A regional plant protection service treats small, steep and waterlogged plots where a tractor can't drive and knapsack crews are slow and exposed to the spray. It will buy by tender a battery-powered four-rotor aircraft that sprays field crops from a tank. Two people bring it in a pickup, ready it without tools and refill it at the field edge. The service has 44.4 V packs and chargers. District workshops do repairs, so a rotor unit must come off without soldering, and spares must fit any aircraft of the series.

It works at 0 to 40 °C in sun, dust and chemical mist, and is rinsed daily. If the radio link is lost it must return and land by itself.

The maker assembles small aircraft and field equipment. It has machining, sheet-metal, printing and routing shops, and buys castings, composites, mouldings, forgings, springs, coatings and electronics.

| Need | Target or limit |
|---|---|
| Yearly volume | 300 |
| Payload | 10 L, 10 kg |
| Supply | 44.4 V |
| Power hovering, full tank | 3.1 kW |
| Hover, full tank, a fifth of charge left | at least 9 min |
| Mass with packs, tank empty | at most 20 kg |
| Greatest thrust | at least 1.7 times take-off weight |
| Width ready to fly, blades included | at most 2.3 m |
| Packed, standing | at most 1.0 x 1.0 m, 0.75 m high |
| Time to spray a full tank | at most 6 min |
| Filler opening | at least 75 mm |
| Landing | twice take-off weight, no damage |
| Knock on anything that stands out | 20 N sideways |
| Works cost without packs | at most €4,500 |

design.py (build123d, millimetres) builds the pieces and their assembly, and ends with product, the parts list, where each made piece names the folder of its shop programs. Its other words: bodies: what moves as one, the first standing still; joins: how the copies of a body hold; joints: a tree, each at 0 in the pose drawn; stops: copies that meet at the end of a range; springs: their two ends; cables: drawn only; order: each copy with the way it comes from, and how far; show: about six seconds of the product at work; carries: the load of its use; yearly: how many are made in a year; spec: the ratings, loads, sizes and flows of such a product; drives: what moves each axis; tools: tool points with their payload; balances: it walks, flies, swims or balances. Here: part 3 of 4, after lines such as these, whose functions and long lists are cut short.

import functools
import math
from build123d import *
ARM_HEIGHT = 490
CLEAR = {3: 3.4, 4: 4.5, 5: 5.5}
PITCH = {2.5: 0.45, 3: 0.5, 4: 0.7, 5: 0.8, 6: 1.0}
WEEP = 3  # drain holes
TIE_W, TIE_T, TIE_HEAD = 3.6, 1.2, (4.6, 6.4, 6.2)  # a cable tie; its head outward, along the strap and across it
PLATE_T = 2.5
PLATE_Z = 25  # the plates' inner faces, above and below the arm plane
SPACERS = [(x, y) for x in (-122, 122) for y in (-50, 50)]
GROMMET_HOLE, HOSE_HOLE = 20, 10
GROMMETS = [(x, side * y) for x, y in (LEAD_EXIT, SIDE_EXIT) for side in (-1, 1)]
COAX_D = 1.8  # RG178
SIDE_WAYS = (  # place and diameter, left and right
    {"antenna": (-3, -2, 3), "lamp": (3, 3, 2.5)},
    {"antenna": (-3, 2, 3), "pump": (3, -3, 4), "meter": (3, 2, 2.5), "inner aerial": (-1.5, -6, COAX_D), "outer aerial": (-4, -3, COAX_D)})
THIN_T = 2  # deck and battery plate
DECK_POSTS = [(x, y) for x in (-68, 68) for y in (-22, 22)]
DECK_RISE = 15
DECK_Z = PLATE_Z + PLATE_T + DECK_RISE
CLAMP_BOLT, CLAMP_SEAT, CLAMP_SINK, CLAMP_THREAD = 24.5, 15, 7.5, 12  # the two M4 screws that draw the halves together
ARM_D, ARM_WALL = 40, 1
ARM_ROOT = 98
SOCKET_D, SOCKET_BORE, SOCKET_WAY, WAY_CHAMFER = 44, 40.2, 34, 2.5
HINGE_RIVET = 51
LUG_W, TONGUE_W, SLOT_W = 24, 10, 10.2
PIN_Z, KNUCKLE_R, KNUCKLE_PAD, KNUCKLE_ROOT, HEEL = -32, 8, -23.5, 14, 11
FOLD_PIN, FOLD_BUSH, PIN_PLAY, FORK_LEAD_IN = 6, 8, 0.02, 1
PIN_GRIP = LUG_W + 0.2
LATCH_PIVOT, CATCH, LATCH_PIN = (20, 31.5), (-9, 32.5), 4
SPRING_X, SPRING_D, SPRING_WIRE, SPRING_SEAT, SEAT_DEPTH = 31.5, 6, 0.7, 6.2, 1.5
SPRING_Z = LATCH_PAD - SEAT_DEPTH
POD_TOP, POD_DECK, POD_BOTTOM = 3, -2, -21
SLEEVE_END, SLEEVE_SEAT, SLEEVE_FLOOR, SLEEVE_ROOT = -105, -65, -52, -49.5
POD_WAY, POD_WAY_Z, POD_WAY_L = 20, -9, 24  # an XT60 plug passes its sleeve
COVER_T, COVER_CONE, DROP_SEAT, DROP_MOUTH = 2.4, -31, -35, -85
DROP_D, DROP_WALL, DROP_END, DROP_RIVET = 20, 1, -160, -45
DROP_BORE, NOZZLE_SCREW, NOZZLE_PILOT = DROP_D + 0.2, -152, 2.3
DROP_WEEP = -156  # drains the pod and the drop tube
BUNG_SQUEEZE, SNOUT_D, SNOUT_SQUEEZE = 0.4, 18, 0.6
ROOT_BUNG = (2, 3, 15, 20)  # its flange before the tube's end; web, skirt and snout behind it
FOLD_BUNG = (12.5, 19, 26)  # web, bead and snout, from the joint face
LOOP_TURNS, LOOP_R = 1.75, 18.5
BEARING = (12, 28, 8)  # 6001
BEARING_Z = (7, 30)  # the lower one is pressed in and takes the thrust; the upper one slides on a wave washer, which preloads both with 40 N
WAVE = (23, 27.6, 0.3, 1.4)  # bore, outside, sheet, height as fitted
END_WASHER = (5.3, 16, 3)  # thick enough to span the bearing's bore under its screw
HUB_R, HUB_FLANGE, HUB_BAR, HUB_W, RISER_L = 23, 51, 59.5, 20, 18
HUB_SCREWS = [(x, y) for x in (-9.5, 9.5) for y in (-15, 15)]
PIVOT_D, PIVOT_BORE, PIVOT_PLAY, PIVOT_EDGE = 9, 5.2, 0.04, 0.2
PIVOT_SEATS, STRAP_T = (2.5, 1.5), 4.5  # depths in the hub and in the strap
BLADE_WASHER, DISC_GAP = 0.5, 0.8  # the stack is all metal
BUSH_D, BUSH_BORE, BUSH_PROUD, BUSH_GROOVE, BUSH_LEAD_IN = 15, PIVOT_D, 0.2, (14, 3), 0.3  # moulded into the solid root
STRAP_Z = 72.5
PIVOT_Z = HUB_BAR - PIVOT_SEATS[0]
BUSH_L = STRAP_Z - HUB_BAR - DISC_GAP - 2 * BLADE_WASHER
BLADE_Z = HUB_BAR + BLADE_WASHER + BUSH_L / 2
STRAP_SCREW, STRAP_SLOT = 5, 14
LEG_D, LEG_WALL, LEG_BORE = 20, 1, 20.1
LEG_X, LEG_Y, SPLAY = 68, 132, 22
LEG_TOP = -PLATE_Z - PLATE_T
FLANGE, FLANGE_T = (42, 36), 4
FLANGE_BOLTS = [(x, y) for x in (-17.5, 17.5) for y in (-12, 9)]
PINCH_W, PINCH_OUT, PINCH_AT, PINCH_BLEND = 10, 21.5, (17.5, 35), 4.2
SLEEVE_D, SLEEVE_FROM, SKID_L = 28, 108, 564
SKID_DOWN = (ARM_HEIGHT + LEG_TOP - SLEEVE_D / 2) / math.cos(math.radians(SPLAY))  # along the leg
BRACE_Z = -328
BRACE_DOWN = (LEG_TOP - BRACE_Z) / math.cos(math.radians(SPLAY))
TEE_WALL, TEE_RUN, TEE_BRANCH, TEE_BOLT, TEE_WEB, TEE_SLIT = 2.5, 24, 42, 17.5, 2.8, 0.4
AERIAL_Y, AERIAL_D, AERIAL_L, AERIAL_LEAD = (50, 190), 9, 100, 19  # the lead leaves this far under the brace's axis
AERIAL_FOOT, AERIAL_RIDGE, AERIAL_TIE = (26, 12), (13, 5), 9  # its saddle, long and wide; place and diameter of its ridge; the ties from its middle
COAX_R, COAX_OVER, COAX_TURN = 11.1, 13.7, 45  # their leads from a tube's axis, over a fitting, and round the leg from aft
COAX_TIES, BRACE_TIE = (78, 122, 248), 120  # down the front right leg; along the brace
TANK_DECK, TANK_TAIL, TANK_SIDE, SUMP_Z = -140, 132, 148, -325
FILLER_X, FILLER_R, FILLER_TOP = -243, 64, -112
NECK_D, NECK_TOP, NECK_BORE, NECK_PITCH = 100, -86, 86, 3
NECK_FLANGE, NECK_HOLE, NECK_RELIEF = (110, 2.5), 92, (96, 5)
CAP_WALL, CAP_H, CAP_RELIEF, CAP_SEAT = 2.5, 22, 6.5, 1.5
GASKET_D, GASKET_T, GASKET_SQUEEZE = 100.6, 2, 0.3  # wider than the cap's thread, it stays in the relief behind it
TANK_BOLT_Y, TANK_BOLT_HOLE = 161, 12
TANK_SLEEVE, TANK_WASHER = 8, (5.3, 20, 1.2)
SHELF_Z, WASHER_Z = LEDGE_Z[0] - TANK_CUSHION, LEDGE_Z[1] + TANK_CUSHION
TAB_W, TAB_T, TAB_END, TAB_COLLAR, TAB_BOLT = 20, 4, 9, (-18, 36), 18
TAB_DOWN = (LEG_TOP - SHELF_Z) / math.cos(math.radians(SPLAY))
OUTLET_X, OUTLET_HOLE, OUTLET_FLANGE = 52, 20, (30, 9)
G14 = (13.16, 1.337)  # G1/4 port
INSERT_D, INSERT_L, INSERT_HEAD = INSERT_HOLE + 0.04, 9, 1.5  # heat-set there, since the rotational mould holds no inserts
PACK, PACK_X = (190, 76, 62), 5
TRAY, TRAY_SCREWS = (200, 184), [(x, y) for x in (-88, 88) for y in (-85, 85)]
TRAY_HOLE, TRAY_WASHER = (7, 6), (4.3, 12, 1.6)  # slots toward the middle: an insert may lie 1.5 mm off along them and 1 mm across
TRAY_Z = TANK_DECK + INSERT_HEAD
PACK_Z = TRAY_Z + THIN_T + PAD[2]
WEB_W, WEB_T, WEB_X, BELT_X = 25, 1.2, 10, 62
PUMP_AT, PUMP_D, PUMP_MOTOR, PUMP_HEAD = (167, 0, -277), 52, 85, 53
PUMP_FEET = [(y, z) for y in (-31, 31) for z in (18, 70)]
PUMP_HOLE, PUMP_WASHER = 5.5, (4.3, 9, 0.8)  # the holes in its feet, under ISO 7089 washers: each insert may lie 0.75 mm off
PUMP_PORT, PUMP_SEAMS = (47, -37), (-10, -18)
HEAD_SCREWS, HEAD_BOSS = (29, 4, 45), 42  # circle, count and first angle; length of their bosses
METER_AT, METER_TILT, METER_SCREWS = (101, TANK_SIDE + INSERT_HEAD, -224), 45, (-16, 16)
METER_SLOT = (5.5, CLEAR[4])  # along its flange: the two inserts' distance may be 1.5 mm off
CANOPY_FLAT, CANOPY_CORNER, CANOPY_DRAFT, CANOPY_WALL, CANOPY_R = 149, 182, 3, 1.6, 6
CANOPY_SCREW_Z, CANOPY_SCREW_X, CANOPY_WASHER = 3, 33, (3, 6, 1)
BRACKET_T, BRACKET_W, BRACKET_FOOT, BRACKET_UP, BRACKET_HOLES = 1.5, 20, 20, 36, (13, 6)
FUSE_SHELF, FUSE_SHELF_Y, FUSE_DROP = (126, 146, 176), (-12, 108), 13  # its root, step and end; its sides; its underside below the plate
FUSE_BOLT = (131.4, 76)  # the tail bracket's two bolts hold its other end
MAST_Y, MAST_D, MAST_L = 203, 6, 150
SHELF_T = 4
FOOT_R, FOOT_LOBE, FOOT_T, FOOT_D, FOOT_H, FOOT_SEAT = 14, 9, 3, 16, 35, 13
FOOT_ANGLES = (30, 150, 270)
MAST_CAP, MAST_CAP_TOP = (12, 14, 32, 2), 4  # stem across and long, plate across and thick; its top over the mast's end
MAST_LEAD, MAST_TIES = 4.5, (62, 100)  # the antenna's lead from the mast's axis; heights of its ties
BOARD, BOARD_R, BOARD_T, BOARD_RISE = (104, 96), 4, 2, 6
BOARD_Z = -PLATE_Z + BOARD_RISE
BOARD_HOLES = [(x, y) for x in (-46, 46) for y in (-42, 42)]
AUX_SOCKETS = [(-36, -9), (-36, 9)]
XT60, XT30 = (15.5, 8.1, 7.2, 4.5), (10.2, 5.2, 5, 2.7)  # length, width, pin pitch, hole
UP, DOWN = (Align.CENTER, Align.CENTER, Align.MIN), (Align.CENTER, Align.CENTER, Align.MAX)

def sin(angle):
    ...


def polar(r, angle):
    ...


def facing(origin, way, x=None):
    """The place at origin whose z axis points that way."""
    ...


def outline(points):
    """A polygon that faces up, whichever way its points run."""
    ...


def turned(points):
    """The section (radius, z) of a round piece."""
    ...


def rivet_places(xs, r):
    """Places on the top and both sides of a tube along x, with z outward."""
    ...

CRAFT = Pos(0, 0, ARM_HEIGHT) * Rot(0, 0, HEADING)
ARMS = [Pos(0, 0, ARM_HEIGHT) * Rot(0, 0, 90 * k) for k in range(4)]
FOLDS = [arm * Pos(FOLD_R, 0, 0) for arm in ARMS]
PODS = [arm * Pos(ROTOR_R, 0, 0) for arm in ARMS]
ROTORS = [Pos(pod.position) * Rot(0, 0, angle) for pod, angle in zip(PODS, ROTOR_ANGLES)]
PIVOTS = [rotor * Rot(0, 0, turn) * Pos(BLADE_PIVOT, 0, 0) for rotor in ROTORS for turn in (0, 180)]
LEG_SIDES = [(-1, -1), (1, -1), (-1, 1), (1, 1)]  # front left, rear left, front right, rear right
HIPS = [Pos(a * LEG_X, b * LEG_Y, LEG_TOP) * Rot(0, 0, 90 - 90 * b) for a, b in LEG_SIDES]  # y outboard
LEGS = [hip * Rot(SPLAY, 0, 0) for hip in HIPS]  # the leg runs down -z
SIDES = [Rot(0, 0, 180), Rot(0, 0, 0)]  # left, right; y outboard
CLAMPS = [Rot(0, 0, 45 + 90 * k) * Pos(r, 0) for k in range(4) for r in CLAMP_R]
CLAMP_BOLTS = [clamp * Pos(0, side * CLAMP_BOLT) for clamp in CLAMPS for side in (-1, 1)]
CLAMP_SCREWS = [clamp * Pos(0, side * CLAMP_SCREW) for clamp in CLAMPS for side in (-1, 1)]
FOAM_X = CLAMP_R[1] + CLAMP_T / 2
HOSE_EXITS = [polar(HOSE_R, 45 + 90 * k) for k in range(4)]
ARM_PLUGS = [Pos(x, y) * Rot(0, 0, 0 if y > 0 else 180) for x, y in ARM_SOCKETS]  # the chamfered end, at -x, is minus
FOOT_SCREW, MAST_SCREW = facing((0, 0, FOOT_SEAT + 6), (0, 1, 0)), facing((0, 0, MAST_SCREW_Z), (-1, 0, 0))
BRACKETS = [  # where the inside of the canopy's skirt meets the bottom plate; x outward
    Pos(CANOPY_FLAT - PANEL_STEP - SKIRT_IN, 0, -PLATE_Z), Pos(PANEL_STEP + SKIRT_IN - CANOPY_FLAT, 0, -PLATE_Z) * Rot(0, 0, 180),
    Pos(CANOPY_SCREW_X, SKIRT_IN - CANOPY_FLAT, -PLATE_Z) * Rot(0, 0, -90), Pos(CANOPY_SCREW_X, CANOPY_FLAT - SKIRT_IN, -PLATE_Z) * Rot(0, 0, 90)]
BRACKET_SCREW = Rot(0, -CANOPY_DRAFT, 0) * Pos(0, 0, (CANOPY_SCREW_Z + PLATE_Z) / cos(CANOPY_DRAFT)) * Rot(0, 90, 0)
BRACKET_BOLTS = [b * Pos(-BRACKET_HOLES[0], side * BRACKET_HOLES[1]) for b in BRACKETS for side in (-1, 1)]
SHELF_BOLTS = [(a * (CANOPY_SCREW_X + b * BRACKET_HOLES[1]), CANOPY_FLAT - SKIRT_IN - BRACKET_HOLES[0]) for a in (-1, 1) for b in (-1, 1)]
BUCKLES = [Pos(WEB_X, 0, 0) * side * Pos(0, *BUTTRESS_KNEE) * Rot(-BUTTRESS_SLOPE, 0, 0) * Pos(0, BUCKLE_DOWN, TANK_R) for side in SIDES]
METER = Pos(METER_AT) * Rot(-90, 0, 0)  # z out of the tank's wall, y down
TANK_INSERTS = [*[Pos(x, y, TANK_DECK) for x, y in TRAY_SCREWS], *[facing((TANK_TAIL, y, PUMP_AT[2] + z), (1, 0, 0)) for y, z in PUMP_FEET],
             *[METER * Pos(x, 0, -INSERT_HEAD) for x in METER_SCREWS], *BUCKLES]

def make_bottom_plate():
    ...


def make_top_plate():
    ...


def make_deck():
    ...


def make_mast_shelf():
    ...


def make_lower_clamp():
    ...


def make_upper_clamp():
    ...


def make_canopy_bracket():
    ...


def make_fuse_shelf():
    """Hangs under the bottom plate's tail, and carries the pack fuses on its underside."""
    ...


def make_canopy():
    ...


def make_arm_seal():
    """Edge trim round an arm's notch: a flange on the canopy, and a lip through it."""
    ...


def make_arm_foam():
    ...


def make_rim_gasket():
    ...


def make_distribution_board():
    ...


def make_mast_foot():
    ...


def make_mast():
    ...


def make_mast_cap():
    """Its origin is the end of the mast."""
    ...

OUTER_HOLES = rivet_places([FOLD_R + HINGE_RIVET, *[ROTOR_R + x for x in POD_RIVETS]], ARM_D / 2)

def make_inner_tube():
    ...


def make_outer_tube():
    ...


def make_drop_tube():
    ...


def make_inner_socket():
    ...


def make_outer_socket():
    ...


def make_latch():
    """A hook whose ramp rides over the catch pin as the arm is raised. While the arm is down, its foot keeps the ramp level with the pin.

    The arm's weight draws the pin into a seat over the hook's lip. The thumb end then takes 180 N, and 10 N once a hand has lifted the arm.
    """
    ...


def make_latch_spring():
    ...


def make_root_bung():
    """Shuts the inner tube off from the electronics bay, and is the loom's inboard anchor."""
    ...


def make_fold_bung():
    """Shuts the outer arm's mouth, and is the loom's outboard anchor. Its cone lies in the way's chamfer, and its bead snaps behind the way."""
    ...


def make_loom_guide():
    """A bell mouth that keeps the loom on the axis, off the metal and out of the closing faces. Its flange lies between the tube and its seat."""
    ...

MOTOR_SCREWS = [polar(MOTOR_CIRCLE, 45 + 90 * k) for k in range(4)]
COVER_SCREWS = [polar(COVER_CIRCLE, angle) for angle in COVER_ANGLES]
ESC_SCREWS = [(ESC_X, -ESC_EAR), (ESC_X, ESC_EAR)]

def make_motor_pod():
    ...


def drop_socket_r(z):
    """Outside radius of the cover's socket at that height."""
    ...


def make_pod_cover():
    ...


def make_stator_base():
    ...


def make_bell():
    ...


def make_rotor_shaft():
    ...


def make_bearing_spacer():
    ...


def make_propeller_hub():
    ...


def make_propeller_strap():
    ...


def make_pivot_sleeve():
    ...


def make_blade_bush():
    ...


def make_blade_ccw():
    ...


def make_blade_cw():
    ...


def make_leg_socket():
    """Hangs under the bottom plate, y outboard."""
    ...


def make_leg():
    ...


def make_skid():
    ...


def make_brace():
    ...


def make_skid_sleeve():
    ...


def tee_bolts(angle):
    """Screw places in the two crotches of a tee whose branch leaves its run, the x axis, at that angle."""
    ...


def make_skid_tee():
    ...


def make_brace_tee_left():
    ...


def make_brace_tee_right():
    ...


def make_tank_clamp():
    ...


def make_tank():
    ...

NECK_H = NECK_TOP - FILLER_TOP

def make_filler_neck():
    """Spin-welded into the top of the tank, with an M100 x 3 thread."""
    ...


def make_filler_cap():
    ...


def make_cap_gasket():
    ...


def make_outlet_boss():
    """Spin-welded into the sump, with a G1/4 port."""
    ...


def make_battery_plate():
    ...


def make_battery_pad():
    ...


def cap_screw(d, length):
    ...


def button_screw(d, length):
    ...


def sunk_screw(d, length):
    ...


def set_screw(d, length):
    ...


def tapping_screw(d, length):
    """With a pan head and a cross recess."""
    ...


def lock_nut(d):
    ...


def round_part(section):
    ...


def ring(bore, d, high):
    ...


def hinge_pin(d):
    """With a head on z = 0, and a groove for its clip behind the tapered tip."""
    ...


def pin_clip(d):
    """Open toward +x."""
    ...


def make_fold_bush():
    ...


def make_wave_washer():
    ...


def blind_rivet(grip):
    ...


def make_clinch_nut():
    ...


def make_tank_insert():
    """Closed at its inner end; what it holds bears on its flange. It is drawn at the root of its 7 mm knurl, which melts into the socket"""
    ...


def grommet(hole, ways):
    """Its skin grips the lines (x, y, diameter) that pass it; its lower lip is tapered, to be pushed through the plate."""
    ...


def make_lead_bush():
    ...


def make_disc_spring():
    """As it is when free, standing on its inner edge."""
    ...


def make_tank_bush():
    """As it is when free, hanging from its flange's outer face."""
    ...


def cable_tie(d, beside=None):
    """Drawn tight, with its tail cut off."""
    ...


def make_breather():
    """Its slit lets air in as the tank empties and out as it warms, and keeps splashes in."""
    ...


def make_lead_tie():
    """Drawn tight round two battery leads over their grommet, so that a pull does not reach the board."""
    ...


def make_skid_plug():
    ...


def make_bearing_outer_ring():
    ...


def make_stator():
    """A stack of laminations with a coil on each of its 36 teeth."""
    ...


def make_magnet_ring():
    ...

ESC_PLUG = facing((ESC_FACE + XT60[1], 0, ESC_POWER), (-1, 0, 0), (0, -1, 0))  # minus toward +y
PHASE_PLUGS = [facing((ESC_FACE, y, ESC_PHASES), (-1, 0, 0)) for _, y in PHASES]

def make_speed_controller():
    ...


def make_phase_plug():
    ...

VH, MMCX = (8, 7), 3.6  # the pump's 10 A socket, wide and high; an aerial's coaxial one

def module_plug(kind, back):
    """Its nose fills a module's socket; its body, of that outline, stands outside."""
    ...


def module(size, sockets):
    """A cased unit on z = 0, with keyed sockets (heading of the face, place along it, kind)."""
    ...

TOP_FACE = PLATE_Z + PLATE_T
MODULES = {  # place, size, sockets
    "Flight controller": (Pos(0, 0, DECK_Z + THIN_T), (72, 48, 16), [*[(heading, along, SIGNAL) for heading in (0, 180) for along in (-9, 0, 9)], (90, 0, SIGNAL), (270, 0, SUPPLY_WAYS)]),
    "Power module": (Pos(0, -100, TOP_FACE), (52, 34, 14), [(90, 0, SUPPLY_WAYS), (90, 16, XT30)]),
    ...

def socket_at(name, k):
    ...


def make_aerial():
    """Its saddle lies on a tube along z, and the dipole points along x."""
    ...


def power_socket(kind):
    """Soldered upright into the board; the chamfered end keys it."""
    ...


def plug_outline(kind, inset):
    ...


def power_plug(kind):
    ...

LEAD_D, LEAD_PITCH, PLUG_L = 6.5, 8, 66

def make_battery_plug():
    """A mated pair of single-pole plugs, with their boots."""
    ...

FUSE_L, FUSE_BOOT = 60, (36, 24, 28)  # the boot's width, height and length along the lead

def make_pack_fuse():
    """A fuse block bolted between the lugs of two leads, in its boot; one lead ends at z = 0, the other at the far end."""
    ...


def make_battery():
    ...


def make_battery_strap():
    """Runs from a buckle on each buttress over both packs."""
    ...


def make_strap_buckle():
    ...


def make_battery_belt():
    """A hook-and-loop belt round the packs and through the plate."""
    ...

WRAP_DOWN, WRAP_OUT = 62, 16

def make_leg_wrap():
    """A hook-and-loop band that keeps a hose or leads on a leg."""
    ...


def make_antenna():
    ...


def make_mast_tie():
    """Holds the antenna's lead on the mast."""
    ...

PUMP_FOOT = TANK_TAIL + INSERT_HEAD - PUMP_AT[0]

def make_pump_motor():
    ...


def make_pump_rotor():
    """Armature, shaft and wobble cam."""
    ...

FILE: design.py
def make_pump_head():
    reach, z = PUMP_PORT
    with BuildPart() as head:
        with BuildSketch():
            RectangleRounded(54, 56, 16)
        extrude(amount=-PUMP_HEAD)
        with PolarLocations(*HEAD_SCREWS):
            Cylinder(5.5, HEAD_BOSS, align=DOWN)
            Cylinder(CLEAR[4] / 2, HEAD_BOSS, align=DOWN, mode=Mode.SUBTRACT)
        with BuildSketch(Plane.XY.offset(-HEAD_BOSS)), PolarLocations(*HEAD_SCREWS):
            Circle(5)
        extrude(amount=-PUMP_HEAD, mode=Mode.SUBTRACT)
        for seam in PUMP_SEAMS:
            with BuildSketch(Plane.XY.offset(seam)):
                Rectangle(80, 80)
                RectangleRounded(53, 55, 15.5, mode=Mode.SUBTRACT)
                with PolarLocations(*HEAD_SCREWS):
                    Circle(5, mode=Mode.SUBTRACT)
            extrude(amount=0.8, mode=Mode.SUBTRACT)
        with BuildSketch(Plane.YZ.offset(26)), Locations((0, z + 4)):  # valve cover, with its four small screws
            RectangleRounded(22, 26, 3)
        extrude(amount=3)
        with Locations(facing((29, 0, z + 4), (1, 0, 0), (0, 1, 0))), GridLocations(15, 19, 2, 2):
            Cylinder(1.8, 2, mode=Mode.SUBTRACT)
        with Locations((0, 0, -PUMP_HEAD)):
            Cylinder(21, 6, align=DOWN)  # spigot for the switch cover
        with Locations(facing((0, 0, z), (0, 1, 0))):
            Cylinder(11, 2 * reach - 16)
            Cylinder(8, 2 * reach)
            Cylinder(4.1, 2 * reach, mode=Mode.SUBTRACT)
        Cylinder(19, 16, align=DOWN, mode=Mode.SUBTRACT)
        with Locations((0, 0, -22)):
            Cylinder(20, 12, align=DOWN, mode=Mode.SUBTRACT)  # chambers under the diaphragm
    return head.part


def make_pump_switch():
    return round_part([(0, -PUMP_HEAD - 6), (21, -PUMP_HEAD - 6), (21, -PUMP_HEAD), (23, -PUMP_HEAD), (23, -PUMP_HEAD - 11), (20, -PUMP_HEAD - 15), (0, -PUMP_HEAD - 15)])


FITTING_D, FITTING_L, COLLAR_H, COLLET = 15, 19, 3.5, (5.3, 6)


def fitting(mouths, stud=False):
    """A push-in body with mouths {way: hose diameter}; the stud is G1/4."""
    with BuildPart() as body:
        Sphere(FITTING_D / 2 + 0.3)
        with Locations(*[facing((0, 0, 0), way) for way in mouths]):
            Cylinder(FITTING_D / 2, FITTING_L, align=UP)
        if stud:
            Cylinder(6, ELBOW_RISE, align=UP)
            with BuildSketch(Plane.XY.offset(ELBOW_RISE)):
                RegularPolygon(8, 6, major_radius=False)
            extrude(amount=-5.5)
            with Locations((0, 0, ELBOW_RISE)):
                Cylinder(G14[0] / 2, STUD_L, align=UP)
            Cylinder(STUD_BORE / 2, ELBOW_RISE + STUD_L, align=UP, mode=Mode.SUBTRACT)
        Sphere(4.6, mode=Mode.SUBTRACT)
        for way, hose in mouths.items():
            with Locations(facing((0, 0, 0), way)):
                Cylinder(hose / 2 + 0.1, FITTING_L, align=UP, mode=Mode.SUBTRACT)
                with Locations((0, 0, FITTING_L)):
                    Cylinder(*COLLET, align=DOWN, mode=Mode.SUBTRACT)
    return body.part


ELBOW_RISE, STUD_L, STUD_BORE = 15.5, 10, 7.5
TEE_WAYS, ELBOW_WAYS = [(1, 0, 0), (-1, 0, 0), (0, 0, 1)], [(1, 0, 0), (0, 0, 1)]


def release_collar(hose):
    (r, deep), bore = COLLET, hose / 2 + 0.1
    return round_part([(bore, -deep), (r, -deep), (r, 0), (6, 0), (6, 1), (7.5, 1), (7.5, COLLAR_H), (bore + 1, COLLAR_H), (bore, COLLAR_H - 1)])


def make_strainer():
    """Stands on the outlet elbow's stud, and comes out through the port with it."""
    r = STUD_BORE / 2
    with BuildPart() as thimble:
        revolve(turned([(r - 0.8, -6), (r, -6), (r, 0), (5.25, 0), (5.25, 53), (3.5, 55), (0, 55), (0, 53), (4.25, 53), (4.25, 1), (r - 0.8, 1)]), Axis.Z)
        with Locations((0, 0, 15), (0, 0, 40)), PolarLocations(5, 8):
            Box(3, 1.6, 23, mode=Mode.SUBTRACT)
    return thimble.part


METER_RISE, METER_REACH = 14, 62
METER_IN = Rot(0, 0, METER_TILT) * facing((METER_REACH, 0, METER_RISE), (1, 0, 0))
METER_OUT = facing((0, 30, METER_RISE), (0, 1, 0))


def make_flow_meter():
    with BuildPart() as meter:
        with BuildSketch():
            SlotCenterToCenter(METER_SCREWS[1] - METER_SCREWS[0], 12)
            with Locations(*[(x, 0) for x in METER_SCREWS]):
                SlotOverall(*METER_SLOT, mode=Mode.SUBTRACT)
        extrude(amount=3)
        Cylinder(11.5, METER_RISE + 10, align=UP)
        with Locations(METER_IN):
            Cylinder(7.5, METER_REACH, align=DOWN)
        with Locations(METER_OUT):
            Cylinder(7.2, 30, align=DOWN)
            Cylinder(4.1, 30, align=DOWN, mode=Mode.SUBTRACT)
        with Locations(METER_IN):
            Cylinder(4.1, METER_REACH, align=DOWN, mode=Mode.SUBTRACT)
        with Locations(METER_IN, METER_OUT):
            Cylinder(*COLLET, align=DOWN, mode=Mode.SUBTRACT)
        with Locations((0, 0, METER_RISE)):
            Cylinder(8.5, 11, mode=Mode.SUBTRACT)  # room of the turbine
    return meter.part


NOZZLE_TOP, NOZZLE_R, VALVE_Z, NOZZLE_FOOT, NOZZLE_TIP = -145, 11.8, -177, -199, -219
INLET_TOP, INLET_FLOOR = -140, -152  # the push-in mouth stands out of the socket: the hose is drawn out of the drop tube and pushed home in sight


def make_nozzle_body():
    r = DROP_BORE / 2
    with BuildPart() as body:
        mouth = [(3.1, INLET_TOP - COLLET[1]), (COLLET[0], INLET_TOP - COLLET[1]), (COLLET[0], INLET_TOP), (6.5, INLET_TOP), (6.5, INLET_TOP - 7), (5.1, INLET_TOP - 9)]
        revolve(turned([*mouth, (5.1, DROP_END), (r, DROP_END), (r, NOZZLE_TOP), (NOZZLE_R, NOZZLE_TOP), (NOZZLE_R, DROP_END - 3), (10.5, DROP_END - 5),
                        (10.5, NOZZLE_FOOT - 8), (4, NOZZLE_FOOT - 8), (4, VALVE_Z - 4), (1.5, VALVE_Z + 4), (1.5, INLET_FLOOR), (3.1, INLET_FLOOR)]), Axis.Z)
        revolve(Pos(0, 0, VALVE_Z) * outline([(7, 0), (7, 6), (13, 13), (16, 13), (16, 12), (23, 12), (23, 0)]), Axis((0, 0, VALVE_Z), (1, 0, 0)))
        with Locations(facing((0, 0, VALVE_Z), (1, 0, 0))):
            Cylinder(2, 23, align=UP, mode=Mode.SUBTRACT)  # to the anti-drip diaphragm
        for side in (-1, 1):
            with Locations(facing((0, side * NOZZLE_R, NOZZLE_SCREW), (0, 1, 0))):
                Cylinder(CLEAR[3] / 2, 6, mode=Mode.SUBTRACT)
        with Locations(facing((-NOZZLE_R, 0, DROP_WEEP), (1, 0, 0))):
            Cylinder(WEEP / 2, 6, mode=Mode.SUBTRACT)
    return body.part


def make_nozzle_knob():
    with BuildPart() as knob:
        revolve(turned([(0, 7), (12, 7), (12, 0), (15, 0), (15, 9), (12, 12), (10, 12), (9.5, 22), (7.5, 24), (0, 24)]), Axis.Z)
        with Locations((0, 0, 4.5)), PolarLocations(15, 10):
            Cylinder(1.3, 8)
    return knob.part


def make_nozzle_cap():
    """A screw cap with two wings, and the fan tip in it."""
    z, tip = NOZZLE_FOOT, NOZZLE_TIP
    with BuildPart() as cap:
        revolve(turned([(10.5, z), (14, z), (13, z - 11), (10, tip + 2), (5, tip + 2), (4, tip), (0.6, tip), (0.6, tip + 3), (4, tip + 6), (4, z - 8), (10.5, z - 8)]), Axis.Z)
        with BuildSketch(Plane.YZ):
            for side in (-1, 1):
                add(outline([(side * x, h) for x, h in ((11.5, z - 0.5), (17, z - 0.5), (19.5, z - 12), (16, tip + 2.5), (9, tip + 2.5))]))
        extrude(amount=2, both=True)
        with Locations((0, 0, tip)):
            Box(1.4, 12, 2.4, mode=Mode.SUBTRACT)  # the slit that spreads the fan
    return cap.part


# ---------------------------------------------------------------- places

FLIP = Rot(180, 0, 0)
ALONG_Y = Rot(-90, 0, 0)
UPRIGHT = facing((0, 0, 0), (1, 0, 0), (0, 1, 0))  # stands a clamp across an arm
PLUMB = Rot(0, 90, 0)  # turns a tube along x to point down
ACROSS_LEG = facing((0, 0, 0), (0, 1, 0), (0, 0, -1))  # a tube down the leg, with its holes fore and aft
SKID_Y, SKID_Z = LEG_Y + SKID_DOWN * sin(SPLAY), SLEEVE_D / 2 - ARM_HEIGHT
SKID_TEES = [leg * Pos(0, 0, -SKID_DOWN) * Rot(90, 0, 0) for leg in LEGS]
BRACE_TEES = [leg * facing((0, 0, -BRACE_DOWN), (1, 0, 0), (0, 0, -1)) * FLIP for leg in LEGS[::2]]
TEES = [(t, 90) for t in SKID_TEES] + [(t, 90 + SPLAY) for t in BRACE_TEES]
TEE_SCREWS = [t * Pos(x, y) * end for t, angle in TEES for (x, y), end in zip(tee_bolts(angle), (FLIP, Pos()))]
TABS = [leg * Pos(0, 0, -TAB_DOWN) * Rot(-SPLAY, 0, 0) for leg in LEGS]
PINCHES = [leg * facing((0, -PINCH_AT[0], -PINCH_AT[1]), (a * -b, 0, 0)) for leg, (a, b) in zip(LEGS, LEG_SIDES)]  # z toward the other leg
CROSS_BOLTS = [leg * facing((0, 0, TAB_BOLT - TAB_DOWN), (a * b, 0, 0)) for leg, (a, b) in zip(LEGS, LEG_SIDES)]
TANK_BOLTS = [Pos(a * LEG_X, b * TANK_BOLT_Y) for a, b in LEG_SIDES]
MASTS = [side * Pos(0, MAST_Y, LEG_TOP) for side in SIDES]
FOOT_BOLTS = [mast * Pos(polar(FOOT_R, a)) for mast in MASTS for a in FOOT_ANGLES]
SHELF_ONLY = [Pos(x, side * y) for x, y in SHELF_BOLTS if x < 0 for side in (-1, 1)]
PUMP = Pos(PUMP_AT)
PUMP_SEATS = [PUMP * facing((PUMP_FOOT + 8, y, z), (1, 0, 0)) for y, z in PUMP_FEET]
OUTLET = Pos(OUTLET_X, 0, SUMP_Z - OUTLET_FLANGE[1] - ELBOW_RISE) * Rot(0, 0, -58)
HOSE_TEE, HOSE_ELBOW = Pos(100, -190, -230), Pos(-99, -160, -252)  # beside the tank, carried by their hoses
ARM_TEE_Z = -50  # under the bottom plate, each between its two grommets: no joint of the spray line lies in the bay
ARM_TEES = [facing((side * HOSE_EXITS[0][0], 0, ARM_TEE_Z), (-1, 0, 0), (0, 1, 0)) for side in (-1, 1)]
TEE_MOUTHS = [HOSE_TEE * facing(Vector(way) * FITTING_L, way) for way in TEE_WAYS]
ARM_MOUTHS, RISER_MOUTHS = ([t * facing(Vector(way) * FITTING_L, way) for t in ARM_TEES for way in ways] for ways in (TEE_WAYS[:2], TEE_WAYS[2:]))
ELBOW_MOUTHS = [HOSE_ELBOW * facing(Vector(way) * FITTING_L, way) for way in ELBOW_WAYS]
OUTLET_MOUTH = OUTLET * facing((FITTING_L, 0, 0), (1, 0, 0))
METER_MOUTHS = [METER * METER_IN, METER * METER_OUT]
BOARD_FACE = BOARD_Z + BOARD_T
PLUGS = [  # the craft's end of each battery plug, and the way it points: plus and minus of the left pack, then of the right one
    facing((186, 24, -118), (0, -0.91, -0.42)), facing((158, 22, -114), (0, -0.87, -0.5)), facing((186, 128, -126), (0, -0.8, -0.6)), facing((146, 82, -90), (0, 0.64, -0.77))]
FUSE_Z = LEG_TOP - FUSE_DROP - FUSE_BOOT[1] / 2
PACK_FUSES = [  # in the plus leads of the left and the right pack, between plate and plug; the boots lie flat under their shelf
    facing((157, -23, FUSE_Z), (0.26, 0.96, 0), (0.96, -0.26, 0)), facing((152, 67, FUSE_Z), (0.31, 0.92, 0), (0.92, -0.31, 0))]
WRAPS = [LEGS[1] * Pos(0, 0, -WRAP_DOWN) * Rot(0, 0, 180), LEGS[3] * Pos(0, 0, -WRAP_DOWN)]
FOLD_PINS = {  # the heads' places; x is the way that each clip goes on
    name: facing((x, LUG_W / 2, z), (0, 1, 0), (0, 0, -z)) for name, (x, z) in (("Fold", (0, PIN_Z)), ("Catch", CATCH), ("Latch", LATCH_PIVOT))}
CLIP = Pos(0, 0, -PIN_GRIP - 0.025) * FLIP
BUNGS = [*[arm * Pos(ARM_ROOT, 0, 0) * UPRIGHT for arm in ARMS], *[fold * UPRIGHT * Rot(0, 0, 360 * LOOP_TURNS) for fold in FOLDS]]

BUNG_TIES = [p * Pos(0, 0, (ROOT_BUNG, FOLD_BUNG)[k // 4][-1] - TIE_W + 0.6) for k, p in enumerate(BUNGS)]
AERIALS = [Pos(-LEG_X, y, BRACE_Z) * ACROSS_LEG for y in AERIAL_Y]
COAX_HOLDS = [*[LEGS[2] * Pos(0, 0, -down) * Rot(0, 0, COAX_TURN) for down in COAX_TIES], Pos(-LEG_X, BRACE_TIE, BRACE_Z) * ALONG_Y]
FEEDS, PUMP_PLUG = [socket_at("Power module", 1), socket_at("Pump controller", 0)], socket_at("Pump controller", 2)
CAP_Z = NECK_TOP + GASKET_T - GASKET_SQUEEZE + CAP_SEAT

if __name__ == "__main__":
    bottom_plate, top_plate, deck, mast_shelf, lower_clamp, upper_clamp = make_bottom_plate(), make_top_plate(), make_deck(), make_mast_shelf(), make_lower_clamp(), make_upper_clamp()
    canopy, bracket, arm_seal, board = make_canopy(), make_canopy_bracket(), make_arm_seal(), make_distribution_board()
    mast_foot, mast, mast_cap, antenna = make_mast_foot(), make_mast(), make_mast_cap(), make_antenna()
    inner_tube, outer_tube, drop_tube, inner_socket, outer_socket = make_inner_tube(), make_outer_tube(), make_drop_tube(), make_inner_socket(), make_outer_socket()
    latch, latch_spring, motor_pod, pod_cover, esc = make_latch(), make_latch_spring(), make_motor_pod(), make_pod_cover(), make_speed_controller()
    stator_base, stator, magnet_ring, bell, shaft, bearing_spacer = make_stator_base(), make_stator(), make_magnet_ring(), make_bell(), make_rotor_shaft(), make_bearing_spacer()
    outer_ring, inner_ring = make_bearing_outer_ring(), ring(BEARING[0], 17.1, BEARING[2])
    hub, strap, blade_cw, blade_ccw, pivot_sleeve = make_propeller_hub(), make_propeller_strap(), make_blade_cw(), make_blade_ccw(), make_pivot_sleeve()
    root_bung, fold_bung, loom_guide, bung_tie = make_root_bung(), make_fold_bung(), make_loom_guide(), cable_tie(SNOUT_D - SNOUT_SQUEEZE)
    aerial, aerial_tie, coax_tie = make_aerial(), cable_tie(LEG_D, AERIAL_RIDGE), cable_tie(LEG_D, (COAX_R - 0.5, 2 * COAX_D + 0.6))
    nozzle_body, nozzle_knob, nozzle_cap = make_nozzle_body(), make_nozzle_knob(), make_nozzle_cap()
    leg_socket, leg_tube, skid, brace, skid_sleeve, skid_plug = make_leg_socket(), make_leg(), make_skid(), make_brace(), make_skid_sleeve(), make_skid_plug()
    skid_tee, brace_tee_left, brace_tee_right, tank_clamp, leg_wrap = make_skid_tee(), make_brace_tee_left(), make_brace_tee_right(), make_tank_clamp(), make_leg_wrap()
    battery, battery_pad, battery_plug, pack_fuse, buckle = make_battery(), make_battery_pad(), make_battery_plug(), make_pack_fuse(), make_strap_buckle()
    arm_tee, collar, small_collar = fitting(dict(zip(TEE_WAYS, (6, 6, 8)))), release_collar(8), release_collar(6)
    tank_insert, clinch_nut, lead_tie, mast_tie, arm_foam = make_tank_insert(), make_clinch_nut(), make_lead_tie(), make_mast_tie(), make_arm_foam()
    lead_grommet, hose_grommet = grommet(GROMMET_HOLE, [(0, side * LEAD_PITCH / 2, LEAD_D) for side in (-1, 1)]), grommet(HOSE_HOLE, [(0, 0, 6)])
    left_grommet, right_grommet = (grommet(GROMMET_HOLE, ways.values()) for ways in SIDE_WAYS)
    blade_bush, wave_washer, phase_plug = make_blade_bush(), make_wave_washer(), make_phase_plug()
    lead_bush, way_sleeve, rubber_washer = make_lead_bush(), ring(POD_WAY - 2, POD_WAY + 0.3, 11), ring(*CANOPY_WASHER)
    xt60_socket, xt60_plug, xt30_socket, xt30_plug = power_socket(XT60), power_plug(XT60), power_socket(XT30), power_plug(XT30)
    feed_plug, pump_plug = module_plug(XT30, plug_outline(XT30, 0)), module_plug(VH, Rectangle(VH[0] + 1, VH[1] + 2))
    units = {name: place * module(size, sockets) for name, (place, size, sockets) in MODULES.items()}
    m3x5, m3x8, m3x10, m3x12, m3x14, m3x16, m3x30 = (cap_screw(3, length) for length in (5, 8, 10, 12, 14, 16, 30))
    m4x10, m4x16, m4x25, m4x50 = (cap_screw(4, length) for length in (10, 16, 25, 50))
    m5x45, tee_screw, nozzle_screw = cap_screw(5, 45), tapping_screw(3.5, 13), tapping_screw(2.9, 6.5)
    button3x8, button4x10, button5x12, button5x30 = button_screw(3, 8), button_screw(4, 10), button_screw(5, 12), button_screw(5, 30)
    sunk3x12, sunk4x12, grub = sunk_screw(3, 12), sunk_screw(4, 12), set_screw(3, 5)
    nut3, nut5 = lock_nut(3), lock_nut(5)
    spacer, deck_post, board_post = ring(3, 6, 2 * PLATE_Z), ring(3, 6, DECK_RISE), ring(CLEAR[3], 7, BOARD_RISE)
    fold_pin, latch_pin, fold_clip, latch_clip, fold_bush = hinge_pin(FOLD_PIN), hinge_pin(LATCH_PIN), pin_clip(FOLD_PIN), pin_clip(LATCH_PIN), make_fold_bush()
    end_washer, blade_washer, pump_washer, disc_spring = ring(*END_WASHER), ring(PIVOT_D + 0.1, BUSH_D, BLADE_WASHER), ring(*PUMP_WASHER), make_disc_spring()
    tank_washer, tank_sleeve, tank_bush, plate_washer = ring(*TANK_WASHER), ring(TANK_WASHER[0], TANK_SLEEVE, WASHER_Z - SHELF_Z), make_tank_bush(), ring(*TRAY_WASHER)
    arm_rivet, drop_rivet = blind_rivet(SOCKET_D / 2 - ARM_D / 2 + ARM_WALL), blind_rivet(drop_socket_r(DROP_RIVET) - DROP_D / 2 + DROP_WALL)
    tee_face, root_top = TEE_SLIT + TEE_WEB, BLADE_Z + BUSH_L / 2

    assembly = Compound(children=[
        # centre body
        CRAFT * Pos(0, 0, LEG_TOP) * bottom_plate,  # Bottom plate-1
        CRAFT * Pos(0, 0, PLATE_Z) * top_plate,  # Top plate-1
        *[CRAFT * p * FLIP * UPRIGHT * lower_clamp for p in CLAMPS],  # Lower clamp
        *[CRAFT * p * UPRIGHT * upper_clamp for p in CLAMPS],  # Upper clamp
        *[CRAFT * p * Pos(0, 0, CLAMP_SEAT) * m4x25 for p in CLAMP_BOLTS],  # Clamp bolt
        *[CRAFT * p * end * Pos(0, 0, TOP_FACE) * m3x10 for end in (FLIP, Pos()) for p in CLAMP_SCREWS],  # Frame screw
        *[CRAFT * p * Pos(0, 0, TOP_FACE) * m3x10 for p in CLAMPS[::2]],  # Locating screw
        *[CRAFT * Pos(x, y, -PLATE_Z) * spacer for x, y in SPACERS],  # Plate spacer
        *[CRAFT * Pos(x, y) * end * Pos(0, 0, TOP_FACE) * m3x8 for end in (FLIP, Pos()) for x, y in SPACERS],  # Spacer screw
        *[CRAFT * Pos(x, y, -PLATE_Z) * lead_grommet for x, y in GROMMETS[:2]],  # Grommet
        CRAFT * Pos(*GROMMETS[2], -PLATE_Z) * left_grommet,  # Left grommet-1
        CRAFT * Pos(*GROMMETS[3], -PLATE_Z) * right_grommet,  # Right grommet-1
        *[CRAFT * Pos(x, y, -PLATE_Z) * hose_grommet for x, y in HOSE_EXITS],  # Hose grommet
        CRAFT * canopy,  # Canopy-1
        CRAFT * Pos(0, 0, -PLATE_Z) * make_rim_gasket(),  # Rim gasket-1
        *[arm * arm_seal for arm in ARMS],  # Arm seal
        *[arm * Pos(FOAM_X, 0, 0) * UPRIGHT * arm_foam for arm in ARMS],  # Arm foam
        *[CRAFT * b * bracket for b in BRACKETS],  # Canopy bracket
        *[CRAFT * b * BRACKET_SCREW * Pos(0, 0, -BRACKET_T) * FLIP * clinch_nut for b in BRACKETS],  # Clinch nut
        *[CRAFT * b * BRACKET_SCREW * Pos(0, 0, CANOPY_WALL) * rubber_washer for b in BRACKETS],  # Canopy washer
        *[CRAFT * b * BRACKET_SCREW * Pos(0, 0, CANOPY_WALL + CANOPY_WASHER[2]) * button3x8 for b in BRACKETS],  # Canopy screw
        *[CRAFT * p * Pos(0, 0, BRACKET_T) * m3x10 for p in BRACKET_BOLTS[:4]],  # Bracket bolt
        *[CRAFT * p * Pos(0, 0, BRACKET_T) * m3x14 for p in BRACKET_BOLTS[4:]],  # Side bolt
        *[CRAFT * p * Pos(0, 0, -PLATE_T - SHELF_T * (k > 3) - BRACKET_T * (k < 2)) * FLIP * nut3 for k, p in enumerate(BRACKET_BOLTS)],  # Bracket nut
        CRAFT * Pos(0, 0, LEG_TOP) * make_fuse_shelf(),  # Fuse shelf-1
        CRAFT * Pos(*FUSE_BOLT, -PLATE_Z) * m3x10,  # Fuse bolt-1
        CRAFT * Pos(*FUSE_BOLT, LEG_TOP - BRACKET_T) * FLIP * nut3,  # Fuse nut-1
        # electronics
        CRAFT * Pos(0, 0, BOARD_Z) * board,  # Distribution board-1
        *[CRAFT * Pos(x, y, -PLATE_Z) * board_post for x, y in BOARD_HOLES],  # Board spacer
        *[CRAFT * Pos(x, y, BOARD_FACE) * m3x16 for x, y in BOARD_HOLES],  # Board bolt
        *[CRAFT * Pos(x, y, LEG_TOP) * FLIP * nut3 for x, y in BOARD_HOLES],  # Board nut
        *[CRAFT * p * Pos(0, 0, BOARD_FACE) * xt60_socket for p in ARM_PLUGS],  # Arm socket
        *[CRAFT * p * Pos(0, 0, BOARD_FACE) * xt60_plug for p in ARM_PLUGS],  # Arm plug
        *[CRAFT * Pos(x, y, BOARD_FACE) * xt30_socket for x, y in AUX_SOCKETS],  # Module socket
        *[CRAFT * Pos(x, y, BOARD_FACE) * xt30_plug for x, y in AUX_SOCKETS],  # Module plug
        *[CRAFT * Pos(x, y, 2 - PLATE_Z) * lead_tie for x, y in GROMMETS[:2]],  # Lead tie
        CRAFT * Pos(0, 0, DECK_Z) * deck,  # Deck-1
        *[CRAFT * Pos(x, y, TOP_FACE) * deck_post for x, y in DECK_POSTS],  # Deck post
        *[CRAFT * Pos(x, y) * end * m3x8 for end in (Pos(0, 0, PLATE_Z) * FLIP, Pos(0, 0, DECK_Z + THIN_T)) for x, y in DECK_POSTS],  # Deck screw
        CRAFT * units["Flight controller"],  # Flight controller-1
        CRAFT * units["Power module"],  # Power module-1
        CRAFT * units["Pump controller"],  # Pump controller-1
        CRAFT * units["Bus hub"],  # Bus hub-1
        CRAFT * units["Radio receiver"],  # Radio receiver-1
        CRAFT * units["Status lamp"],  # Status lamp-1
        *[CRAFT * p * feed_plug for p in FEEDS],  # Feed plug
        CRAFT * PUMP_PLUG * pump_plug,  # Pump plug-1
        *[CRAFT * p * aerial for p in AERIALS],  # Aerial
        *[CRAFT * p * Pos(0, 0, side * AERIAL_TIE) * aerial_tie for p in AERIALS for side in (-1, 1)],  # Aerial tie
        *[CRAFT * p * coax_tie for p in COAX_HOLDS],  # Coax tie
        # masts
        *[CRAFT * side * Pos(0, 0, LEG_TOP) * mast_shelf for side in SIDES],  # Mast shelf
        *[CRAFT * p * Pos(0, 0, -PLATE_Z) * m3x12 for p in SHELF_ONLY],  # Shelf bolt
        *[CRAFT * p * Pos(0, 0, LEG_TOP - SHELF_T) * FLIP * nut3 for p in SHELF_ONLY],  # Shelf nut
        *[CRAFT * m * mast_foot for m in MASTS],  # Mast foot
        *[CRAFT * p * Pos(0, 0, FOOT_T) * m3x12 for p in FOOT_BOLTS],  # Foot bolt
        *[CRAFT * p * Pos(0, 0, -SHELF_T) * FLIP * nut3 for p in FOOT_BOLTS],  # Foot nut
        *[CRAFT * m * Pos(0, 0, FOOT_SEAT) * mast for m in MASTS],  # Mast
        *[CRAFT * m * FOOT_SCREW * Pos(0, 0, MAST_D / 2 + 5) * grub for m in MASTS],  # Mast set screw
        *[CRAFT * m * Pos(0, 0, FOOT_SEAT + MAST_L) * mast_cap for m in MASTS],  # Mast cap
        *[CRAFT * m * Pos(0, 0, FOOT_SEAT + MAST_L) * MAST_SCREW * Pos(0, 0, MAST_D / 2 + 5) * m3x5 for m in MASTS],  # Mast cap screw
        *[CRAFT * Pos(m.position) * Pos(0, 0, FOOT_SEAT + MAST_L + MAST_CAP_TOP) * antenna for m in MASTS],  # Antenna
        *[CRAFT * Pos(0, side * MAST_Y, z) * mast_tie for side in (-1, 1) for z in MAST_TIES],  # Mast tie
        # arms
        *[arm * inner_tube for arm in ARMS],  # Inner tube
        *[fold * inner_socket for fold in FOLDS],  # Inner socket
        *[fold * p * arm_rivet for fold in FOLDS for p in rivet_places([-HINGE_RIVET], SOCKET_D / 2)],  # Inner rivet
        *[fold * FOLD_PINS["Fold"] * fold_pin for fold in FOLDS],  # Fold pin
        *[fold * FOLD_PINS["Fold"] * CLIP * fold_clip for fold in FOLDS],  # Fold clip
        *[fold * FOLD_PINS["Catch"] * latch_pin for fold in FOLDS],  # Catch pin
        *[fold * FOLD_PINS["Catch"] * CLIP * latch_clip for fold in FOLDS],  # Catch clip
        *[fold * outer_socket for fold in FOLDS],  # Outer socket
        *[fold * Pos(0, -TONGUE_W / 2, PIN_Z) * ALONG_Y * fold_bush for fold in FOLDS],  # Fold bush
        *[fold * latch for fold in FOLDS],  # Latch
        *[fold * FOLD_PINS["Latch"] * latch_pin for fold in FOLDS],  # Latch pin
        *[fold * FOLD_PINS["Latch"] * CLIP * latch_clip for fold in FOLDS],  # Latch clip
        *[fold * Pos(SPRING_X, 0, SPRING_Z) * latch_spring for fold in FOLDS],  # Latch spring
        *[arm * outer_tube for arm in ARMS],  # Outer tube
        *[arm * p * Pos(0, 0, (SOCKET_D - ARM_D) / 2) * arm_rivet for arm in ARMS for p in OUTER_HOLES],  # Outer rivet
        *[fold * UPRIGHT * loom_guide for fold in FOLDS],  # Loom guide
        *[p * root_bung for p in BUNGS[:4]],  # Root bung
        *[p * fold_bung for p in BUNGS[4:]],  # Fold bung
        *[p * bung_tie for p in BUNG_TIES],  # Bung tie
        # pods and nozzles
        *[pod * motor_pod for pod in PODS],  # Motor pod
        *[pod * facing((SLEEVE_FLOOR - 2, 0, POD_WAY_Z), (1, 0, 0)) * way_sleeve for pod in PODS],  # Way sleeve
        *[pod * esc for pod in PODS],  # Speed controller
        *[pod * ESC_PLUG * xt60_plug for pod in PODS],  # Controller plug
        *[pod * p * phase_plug for pod in PODS for p in PHASE_PLUGS],  # Phase plug
        *[pod * Pos(x, y, POD_DECK - 3.5) * FLIP * m3x8 for pod in PODS for x, y in ESC_SCREWS],  # Controller screw
        *[pod * pod_cover for pod in PODS],  # Pod cover
        *[pod * Pos(x, y, POD_BOTTOM - COVER_T) * FLIP * button3x8 for pod in PODS for x, y in COVER_SCREWS],  # Cover screw
        *[pod * PLUMB * drop_tube for pod in PODS],  # Drop tube
        *[pod * facing((0, side * drop_socket_r(DROP_RIVET), DROP_RIVET), (0, side, 0)) * drop_rivet for pod in PODS for side in (-1, 1)],  # Drop rivet
        *[pod * nozzle_body for pod in PODS],  # Nozzle body
        *[pod * facing((16, 0, VALVE_Z), (1, 0, 0)) * nozzle_knob for pod in PODS],  # Nozzle knob
        *[pod * nozzle_cap for pod in PODS],  # Nozzle cap
        *[pod * Pos(0, 0, INLET_TOP) * small_collar for pod in PODS],  # Nozzle collar
        *[pod * facing((0, side * NOZZLE_R, NOZZLE_SCREW), (0, side, 0)) * nozzle_screw for pod in PODS for side in (-1, 1)],  # Nozzle screw
        # motors
        *[pod * stator_base for pod in PODS],  # Stator base
        *[pod * stator for pod in PODS],  # Stator
        *[pod * Pos(x, y, POD_DECK) * FLIP * sunk4x12 for pod in PODS for x, y in MOTOR_SCREWS],  # Motor screw
        *[pod * Pos(0, 0, POD_DECK) * lead_bush for pod in PODS],  # Lead bush
        *[pod * Pos(0, 0, z) * outer_ring for pod in PODS for z in BEARING_Z],  # Bearing outer ring
        *[pod * Pos(0, 0, z) * inner_ring for pod in PODS for z in BEARING_Z],  # Bearing inner ring
        *[pod * Pos(0, 0, BEARING_Z[1] - WAVE[3]) * wave_washer for pod in PODS],  # Wave washer
        *[rotor * Pos(0, 0, BEARING_Z[0] + BEARING[2]) * bearing_spacer for rotor in ROTORS],  # Bearing spacer
        *[rotor * bell for rotor in ROTORS],  # Bell
        *[rotor * magnet_ring for rotor in ROTORS],  # Magnet ring
        *[rotor * shaft for rotor in ROTORS],  # Rotor shaft
        *[rotor * Pos(0, 0, BEARING_Z[0] - END_WASHER[2]) * end_washer for rotor in ROTORS],  # End washer
        *[rotor * Pos(0, 0, BEARING_Z[0] - END_WASHER[2]) * FLIP * button5x12 for rotor in ROTORS],  # End screw
        # propellers
        *[rotor * hub for rotor in ROTORS],  # Propeller hub
        *[rotor * Pos(x, y, HUB_FLANGE) * button4x10 for rotor in ROTORS for x, y in HUB_SCREWS],  # Hub screw
        *[p * Pos(0, 0, BLADE_Z) * blade_cw for p in PIVOTS[0:2] + PIVOTS[4:6]],  # Blade CW
        *[p * Pos(0, 0, BLADE_Z) * blade_ccw for p in PIVOTS[2:4] + PIVOTS[6:8]],  # Blade CCW
        *[p * Pos(0, 0, BLADE_Z) * blade_bush for p in PIVOTS],  # Blade bush
        *[p * Pos(0, 0, z) * blade_washer for z in (HUB_BAR, root_top) for p in PIVOTS],  # Blade washer
        *[p * Pos(0, 0, STRAP_Z - DISC_GAP) * disc_spring for p in PIVOTS],  # Disc spring
        *[p * Pos(0, 0, PIVOT_Z) * pivot_sleeve for p in PIVOTS],  # Pivot sleeve
        *[rotor * Pos(0, 0, STRAP_Z) * strap for rotor in ROTORS],  # Propeller strap
        *[rotor * Pos(side * STRAP_SCREW, 0, STRAP_Z + STRAP_T) * sunk3x12 for rotor in ROTORS for side in (-1, 1)],  # Strap screw
        *[p * Pos(0, 0, STRAP_Z + STRAP_T) * button5x30 for p in PIVOTS],  # Blade bolt
        # landing gear
        *[CRAFT * hip * leg_socket for hip in HIPS],  # Leg socket
        *[CRAFT * hip * Pos(x, y, PLATE_T) * m3x12 for hip in HIPS for x, y in FLANGE_BOLTS],  # Flange bolt
        *[CRAFT * hip * Pos(x, y, -FLANGE_T) * FLIP * nut3 for hip in HIPS for x, y in FLANGE_BOLTS],  # Flange nut
        *[CRAFT * p * FLIP * Pos(0, 0, PINCH_W / 2) * m3x16 for p in PINCHES],  # Pinch bolt
        *[CRAFT * p * Pos(0, 0, PINCH_W / 2) * nut3 for p in PINCHES],  # Pinch nut
        *[CRAFT * leg * ACROSS_LEG * leg_tube for leg in LEGS],  # Leg
        *[CRAFT * side * Pos(0, SKID_Y, SKID_Z) * skid for side in SIDES],  # Skid
        *[CRAFT * side * Pos(0, SKID_Y, SKID_Z) * end * skid_sleeve for side in SIDES for end in SIDES],  # Skid sleeve
        *[CRAFT * side * Pos(0, SKID_Y, SKID_Z) * end * facing((SKID_L / 2, 0, 0), (1, 0, 0)) * skid_plug for side in SIDES for end in SIDES],  # Skid plug
        *[CRAFT * t * Rot(0, turn, 0) * skid_tee for turn in (0, 180) for t in SKID_TEES],  # Skid tee
        CRAFT * Pos(-LEG_X, 0, BRACE_Z) * Rot(0, 0, 90) * brace,  # Brace-1
        *[CRAFT * t * brace_tee_left for t in BRACE_TEES],  # Brace tee left
        *[CRAFT * t * Rot(0, 180, 0) * brace_tee_right for t in BRACE_TEES],  # Brace tee right
        *[CRAFT * p * Pos(0, 0, tee_face) * tee_screw for p in TEE_SCREWS],  # Tee screw
        *[CRAFT * tab * tank_clamp for tab in TABS],  # Tank clamp
        *[CRAFT * p * Pos(0, 0, LEG_D / 2 + TEE_WALL) * m3x30 for p in CROSS_BOLTS],  # Cross bolt
        *[CRAFT * p * FLIP * Pos(0, 0, LEG_D / 2 + TEE_WALL) * nut3 for p in CROSS_BOLTS],  # Cross nut
        *[CRAFT * p * leg_wrap for p in WRAPS],  # Leg wrap
        # tank and spray system
        CRAFT * make_tank(),  # Tank-1
        *[CRAFT * p * end * tank_bush for end in (Pos(0, 0, SHELF_Z) * FLIP, Pos(0, 0, WASHER_Z)) for p in TANK_BOLTS],  # Tank bush
        *[CRAFT * p * Pos(0, 0, SHELF_Z) * tank_sleeve for p in TANK_BOLTS],  # Tank sleeve
        *[CRAFT * p * Pos(0, 0, WASHER_Z) * tank_washer for p in TANK_BOLTS],  # Tank washer
        *[CRAFT * p * Pos(0, 0, SHELF_Z - TAB_T) * FLIP * m5x45 for p in TANK_BOLTS],  # Tank bolt
        *[CRAFT * p * Pos(0, 0, WASHER_Z + TANK_WASHER[2]) * nut5 for p in TANK_BOLTS],  # Tank nut
        *[CRAFT * p * tank_insert for p in TANK_INSERTS],  # Tank insert
        CRAFT * Pos(FILLER_X, 0, FILLER_TOP) * make_filler_neck(),  # Filler neck-1
        CRAFT * Pos(FILLER_X, 0, CAP_Z) * make_filler_cap(),  # Filler cap-1
        CRAFT * Pos(FILLER_X, 0, CAP_Z) * make_breather(),  # Breather valve-1
        CRAFT * Pos(FILLER_X, 0, CAP_Z - CAP_SEAT - GASKET_T) * make_cap_gasket(),  # Cap gasket-1
        CRAFT * Pos(OUTLET_X, 0, SUMP_Z) * make_outlet_boss(),  # Outlet boss-1
        CRAFT * OUTLET * Pos(0, 0, ELBOW_RISE + STUD_L) * make_strainer(),  # Strainer-1
        CRAFT * OUTLET * fitting({(1, 0, 0): 8}, stud=True),  # Outlet elbow-1
        CRAFT * PUMP * make_pump_motor(),  # Pump motor-1
        CRAFT * PUMP * make_pump_rotor(),  # Pump rotor-1
        CRAFT * PUMP * make_pump_head(),  # Pump head-1
        CRAFT * PUMP * make_pump_switch(),  # Pump switch-1
        *[CRAFT * PUMP * p * Pos(0, 0, -HEAD_BOSS) * FLIP * m4x50 for p in PolarLocations(*HEAD_SCREWS)],  # Head screw
        *[CRAFT * p * pump_washer for p in PUMP_SEATS],  # Pump washer
        *[CRAFT * p * Pos(0, 0, PUMP_WASHER[2]) * m4x16 for p in PUMP_SEATS],  # Pump screw
        CRAFT * METER * make_flow_meter(),  # Flow meter-1
        *[CRAFT * METER * Pos(x, 0, 3) * m4x10 for x in METER_SCREWS],  # Meter screw
        CRAFT * HOSE_TEE * fitting(dict.fromkeys(TEE_WAYS, 8)),  # Hose tee-1
        *[CRAFT * t * arm_tee for t in ARM_TEES],  # Arm tee
        CRAFT * HOSE_ELBOW * fitting(dict.fromkeys(ELBOW_WAYS, 8)),  # Hose elbow-1
        *[CRAFT * p * collar for p in TEE_MOUTHS],  # Tee collar
        *[CRAFT * p * collar for p in RISER_MOUTHS],  # Riser collar
        *[CRAFT * p * small_collar for p in ARM_MOUTHS],  # Arm collar
        *[CRAFT * p * collar for p in ELBOW_MOUTHS],  # Elbow collar
        *[CRAFT * p * collar for p in METER_MOUTHS],  # Meter collar
        CRAFT * OUTLET_MOUTH * collar,  # Outlet collar-1
        # batteries
        CRAFT * Pos(0, 0, TRAY_Z) * make_battery_plate(),  # Battery plate-1
        *[CRAFT * Pos(x, y, TRAY_Z + THIN_T) * plate_washer for x, y in TRAY_SCREWS],  # Plate washer

        *[CRAFT * Pos(x, y, TRAY_Z + THIN_T + TRAY_WASHER[2]) * button4x10 for x, y in TRAY_SCREWS],  # Plate screw
        *[CRAFT * Pos(PACK_X, side * PACK[1] / 2, TRAY_Z + THIN_T) * battery_pad for side in (-1, 1)],  # Battery pad
        *[CRAFT * Pos(PACK_X, side * PACK[1] / 2, PACK_Z) * battery for side in (-1, 1)],  # Battery
        CRAFT * Pos(WEB_X, 0, 0) * make_battery_strap(),  # Battery strap-1
        *[CRAFT * p * buckle for p in BUCKLES],  # Strap buckle
        *[CRAFT * p * Pos(0, 0, INSERT_HEAD + 3) * m4x10 for p in BUCKLES],  # Buckle screw
        CRAFT * Pos(BELT_X, 0, 0) * make_battery_belt(),  # Battery belt-1
        *[CRAFT * p * battery_plug for p in PLUGS[0::2]],  # Red plug
        *[CRAFT * p * battery_plug for p in PLUGS[1::2]],  # Black plug
        *[CRAFT * p * pack_fuse for p in PACK_FUSES],  # Pack fuse
    ])


# ---------------------------------------------------------------- product

def made(folder, material, finish, **more):
    return {"folder": folder, "material": material, "finish": finish, **more}


def unit(name, material, finish, grams, **more):
    return {"bought": name, "material": material, "finish": finish, "grams": grams, **more}


def standard(name, finish="blackened steel"):
    """Screws are A2 stainless, the dark ones blackened. All that run in tapped metal are set with medium thread locker"""
    return {"bought": name, "finish": finish}


def thread(d, start, end, male=False, pitch=None):
    return {"male": male, "d": d, "pitch": pitch or PITCH[d], "from": list(start), "to": list(end)}


LAMINATE, AL, NYLON, ANODISED = "phenolic laminate", "aluminium 6061-T6", "PA6-GF30", "black anodised"
CARBON, BLACK = "#1e1f22 plastic", "black plastic"
MOTOR_UNIT = "frameless brushless outrunner motor 8318, 36 slots, 40 poles, 100 KV, 50 V 54 A 2700 W"
PUMP_UNIT = "brushed DC motor 12 V 45 W with diaphragm pump, 3.5 L/min, 4.8 bar, with pressure switch, 8 mm push-in ports and rubber feet"
NOZZLE = "spray nozzle with anti-drip valve and 110-015 fan tip, 6 mm push-in inlet, drained socket for 20 mm tube"
METER_UNIT = "turbine flow meter 0.3 to 6 L/min, 5 V, 8 mm push-in"
OUTLET_UNIT = "tank outlet elbow G1/4, 8 mm push-in, plastic, with captive O-ring and 50 mesh thimble strainer"
TEE_UNIT = "push-in union tee, 8 mm tube, 10 bar"
REDUCING_UNIT = "push-in reducing tee, 8 mm branch, 6 mm runs, 10 bar"
ELBOW_UNIT = "push-in union elbow, 8 mm tube, 10 bar"
GROMMET = "split rubber grommet for a {} mm hole, 2.5 mm panel, its skin pierced for {}"
RIVET = "sealed blind rivet 3.2 x 8, closed end, dome head, aluminium"

PIECES = {
    "Bottom plate": made("bottom_plate", AL, ANODISED),
    "Top plate": made("top_plate", AL, ANODISED),
    "Deck": made("deck", LAMINATE, CARBON),
    "Mast shelf": made("mast_shelf", LAMINATE, CARBON),
    "Battery plate": made("battery_plate", AL, ANODISED),
    "Lower clamp": made("lower_clamp", AL, ANODISED),
    "Upper clamp": made("upper_clamp", AL, ANODISED),
    "Canopy": made("canopy", "ASA", "white plastic"),
    "Arm seal": made("arm_seal", "rubber EPDM", "black rubber"),
    "Arm foam": made("arm_foam", "foam", "black foam"),  # closed cells, as in the rim's gasket
    "Rim gasket": made("rim_gasket", "foam", "black foam"),
    "Canopy bracket": made("canopy_bracket", "aluminium 5052-H32", "aluminium"),
    "Fuse shelf": made("fuse_shelf", "aluminium 5052-H32", ANODISED),
    "Distribution board": made("distribution_board", "FR4", "green"),
    "Mast foot": made("mast_foot", AL, ANODISED),
    "Mast": made("mast", "aluminium 7075-T6", ANODISED),
    "Mast cap": made("mast_cap", AL, ANODISED),
    "Inner tube": made("inner_tube", AL, ANODISED),
    "Outer tube": made("outer_tube", AL, ANODISED),
    "Drop tube": made("drop_tube", AL, ANODISED),
    "Inner socket": made("inner_socket", AL, ANODISED),
    "Outer socket": made("outer_socket", AL, ANODISED),
    "Latch": made("latch", AL, ANODISED),
    "Latch spring": made("latch_spring", "stainless steel 304", "stainless steel"),
    "Loom guide": made("loom_guide", "acetal (POM)", BLACK),
    "Root bung": made("root_bung", "rubber EPDM", "black rubber"),
    "Fold bung": made("fold_bung", "rubber EPDM", "black rubber"),
    "Motor pod": made("motor_pod", AL, ANODISED),
    "Pod cover": made("pod_cover", NYLON, BLACK),
    "Stator base": made("stator_base", AL, ANODISED),
    "Bell": made("bell", AL, ANODISED),
    "Rotor shaft": made("rotor_shaft", "stainless steel 420", "stainless steel"),
    "Bearing spacer": made("bearing_spacer", AL, "aluminium"),
    "Propeller hub": made("propeller_hub", AL, ANODISED),
    "Propeller strap": made("propeller_strap", AL, ANODISED),
    "Pivot sleeve": made("pivot_sleeve", "stainless steel 420", "stainless steel"),
    "Blade CW": made("blade_cw", "PBT-GF30", "#33363b plastic"),
    "Blade CCW": made("blade_ccw", "PBT-GF30", "#33363b plastic"),
    "Blade bush": made("blade_bush", "brass C360", "brass"),
    "Leg socket": made("leg_socket", AL, ANODISED),
    "Leg": made("leg", AL, ANODISED),
    "Skid": made("skid", AL, ANODISED),
    "Brace": made("brace", AL, ANODISED),
    "Skid sleeve": made("skid_sleeve", "foam", "#4a4845 foam"),
    "Skid tee": made("skid_tee", NYLON, BLACK),
    "Brace tee left": made("brace_tee_left", NYLON, BLACK),
    "Brace tee right": made("brace_tee_right", NYLON, BLACK),
    "Tank clamp": made("tank_clamp", NYLON, BLACK),
    "Tank": made("tank", "HDPE", "#f1eeea plastic"),
    "Filler neck": made("filler_neck", "HDPE", "#f1eeea plastic", threads=[thread(NECK_D, (0, 0, NECK_H), (0, 0, NECK_FLANGE[1] + NECK_RELIEF[1]), True, NECK_PITCH)]),
    "Filler cap": made("filler_cap", "PP", "white plastic", threads=[thread(NECK_D, (0, 0, -CAP_RELIEF), (0, 0, CAP_WALL - CAP_H), pitch=NECK_PITCH)]),
    "Cap gasket": made("cap_gasket", "rubber FKM", "black rubber"),
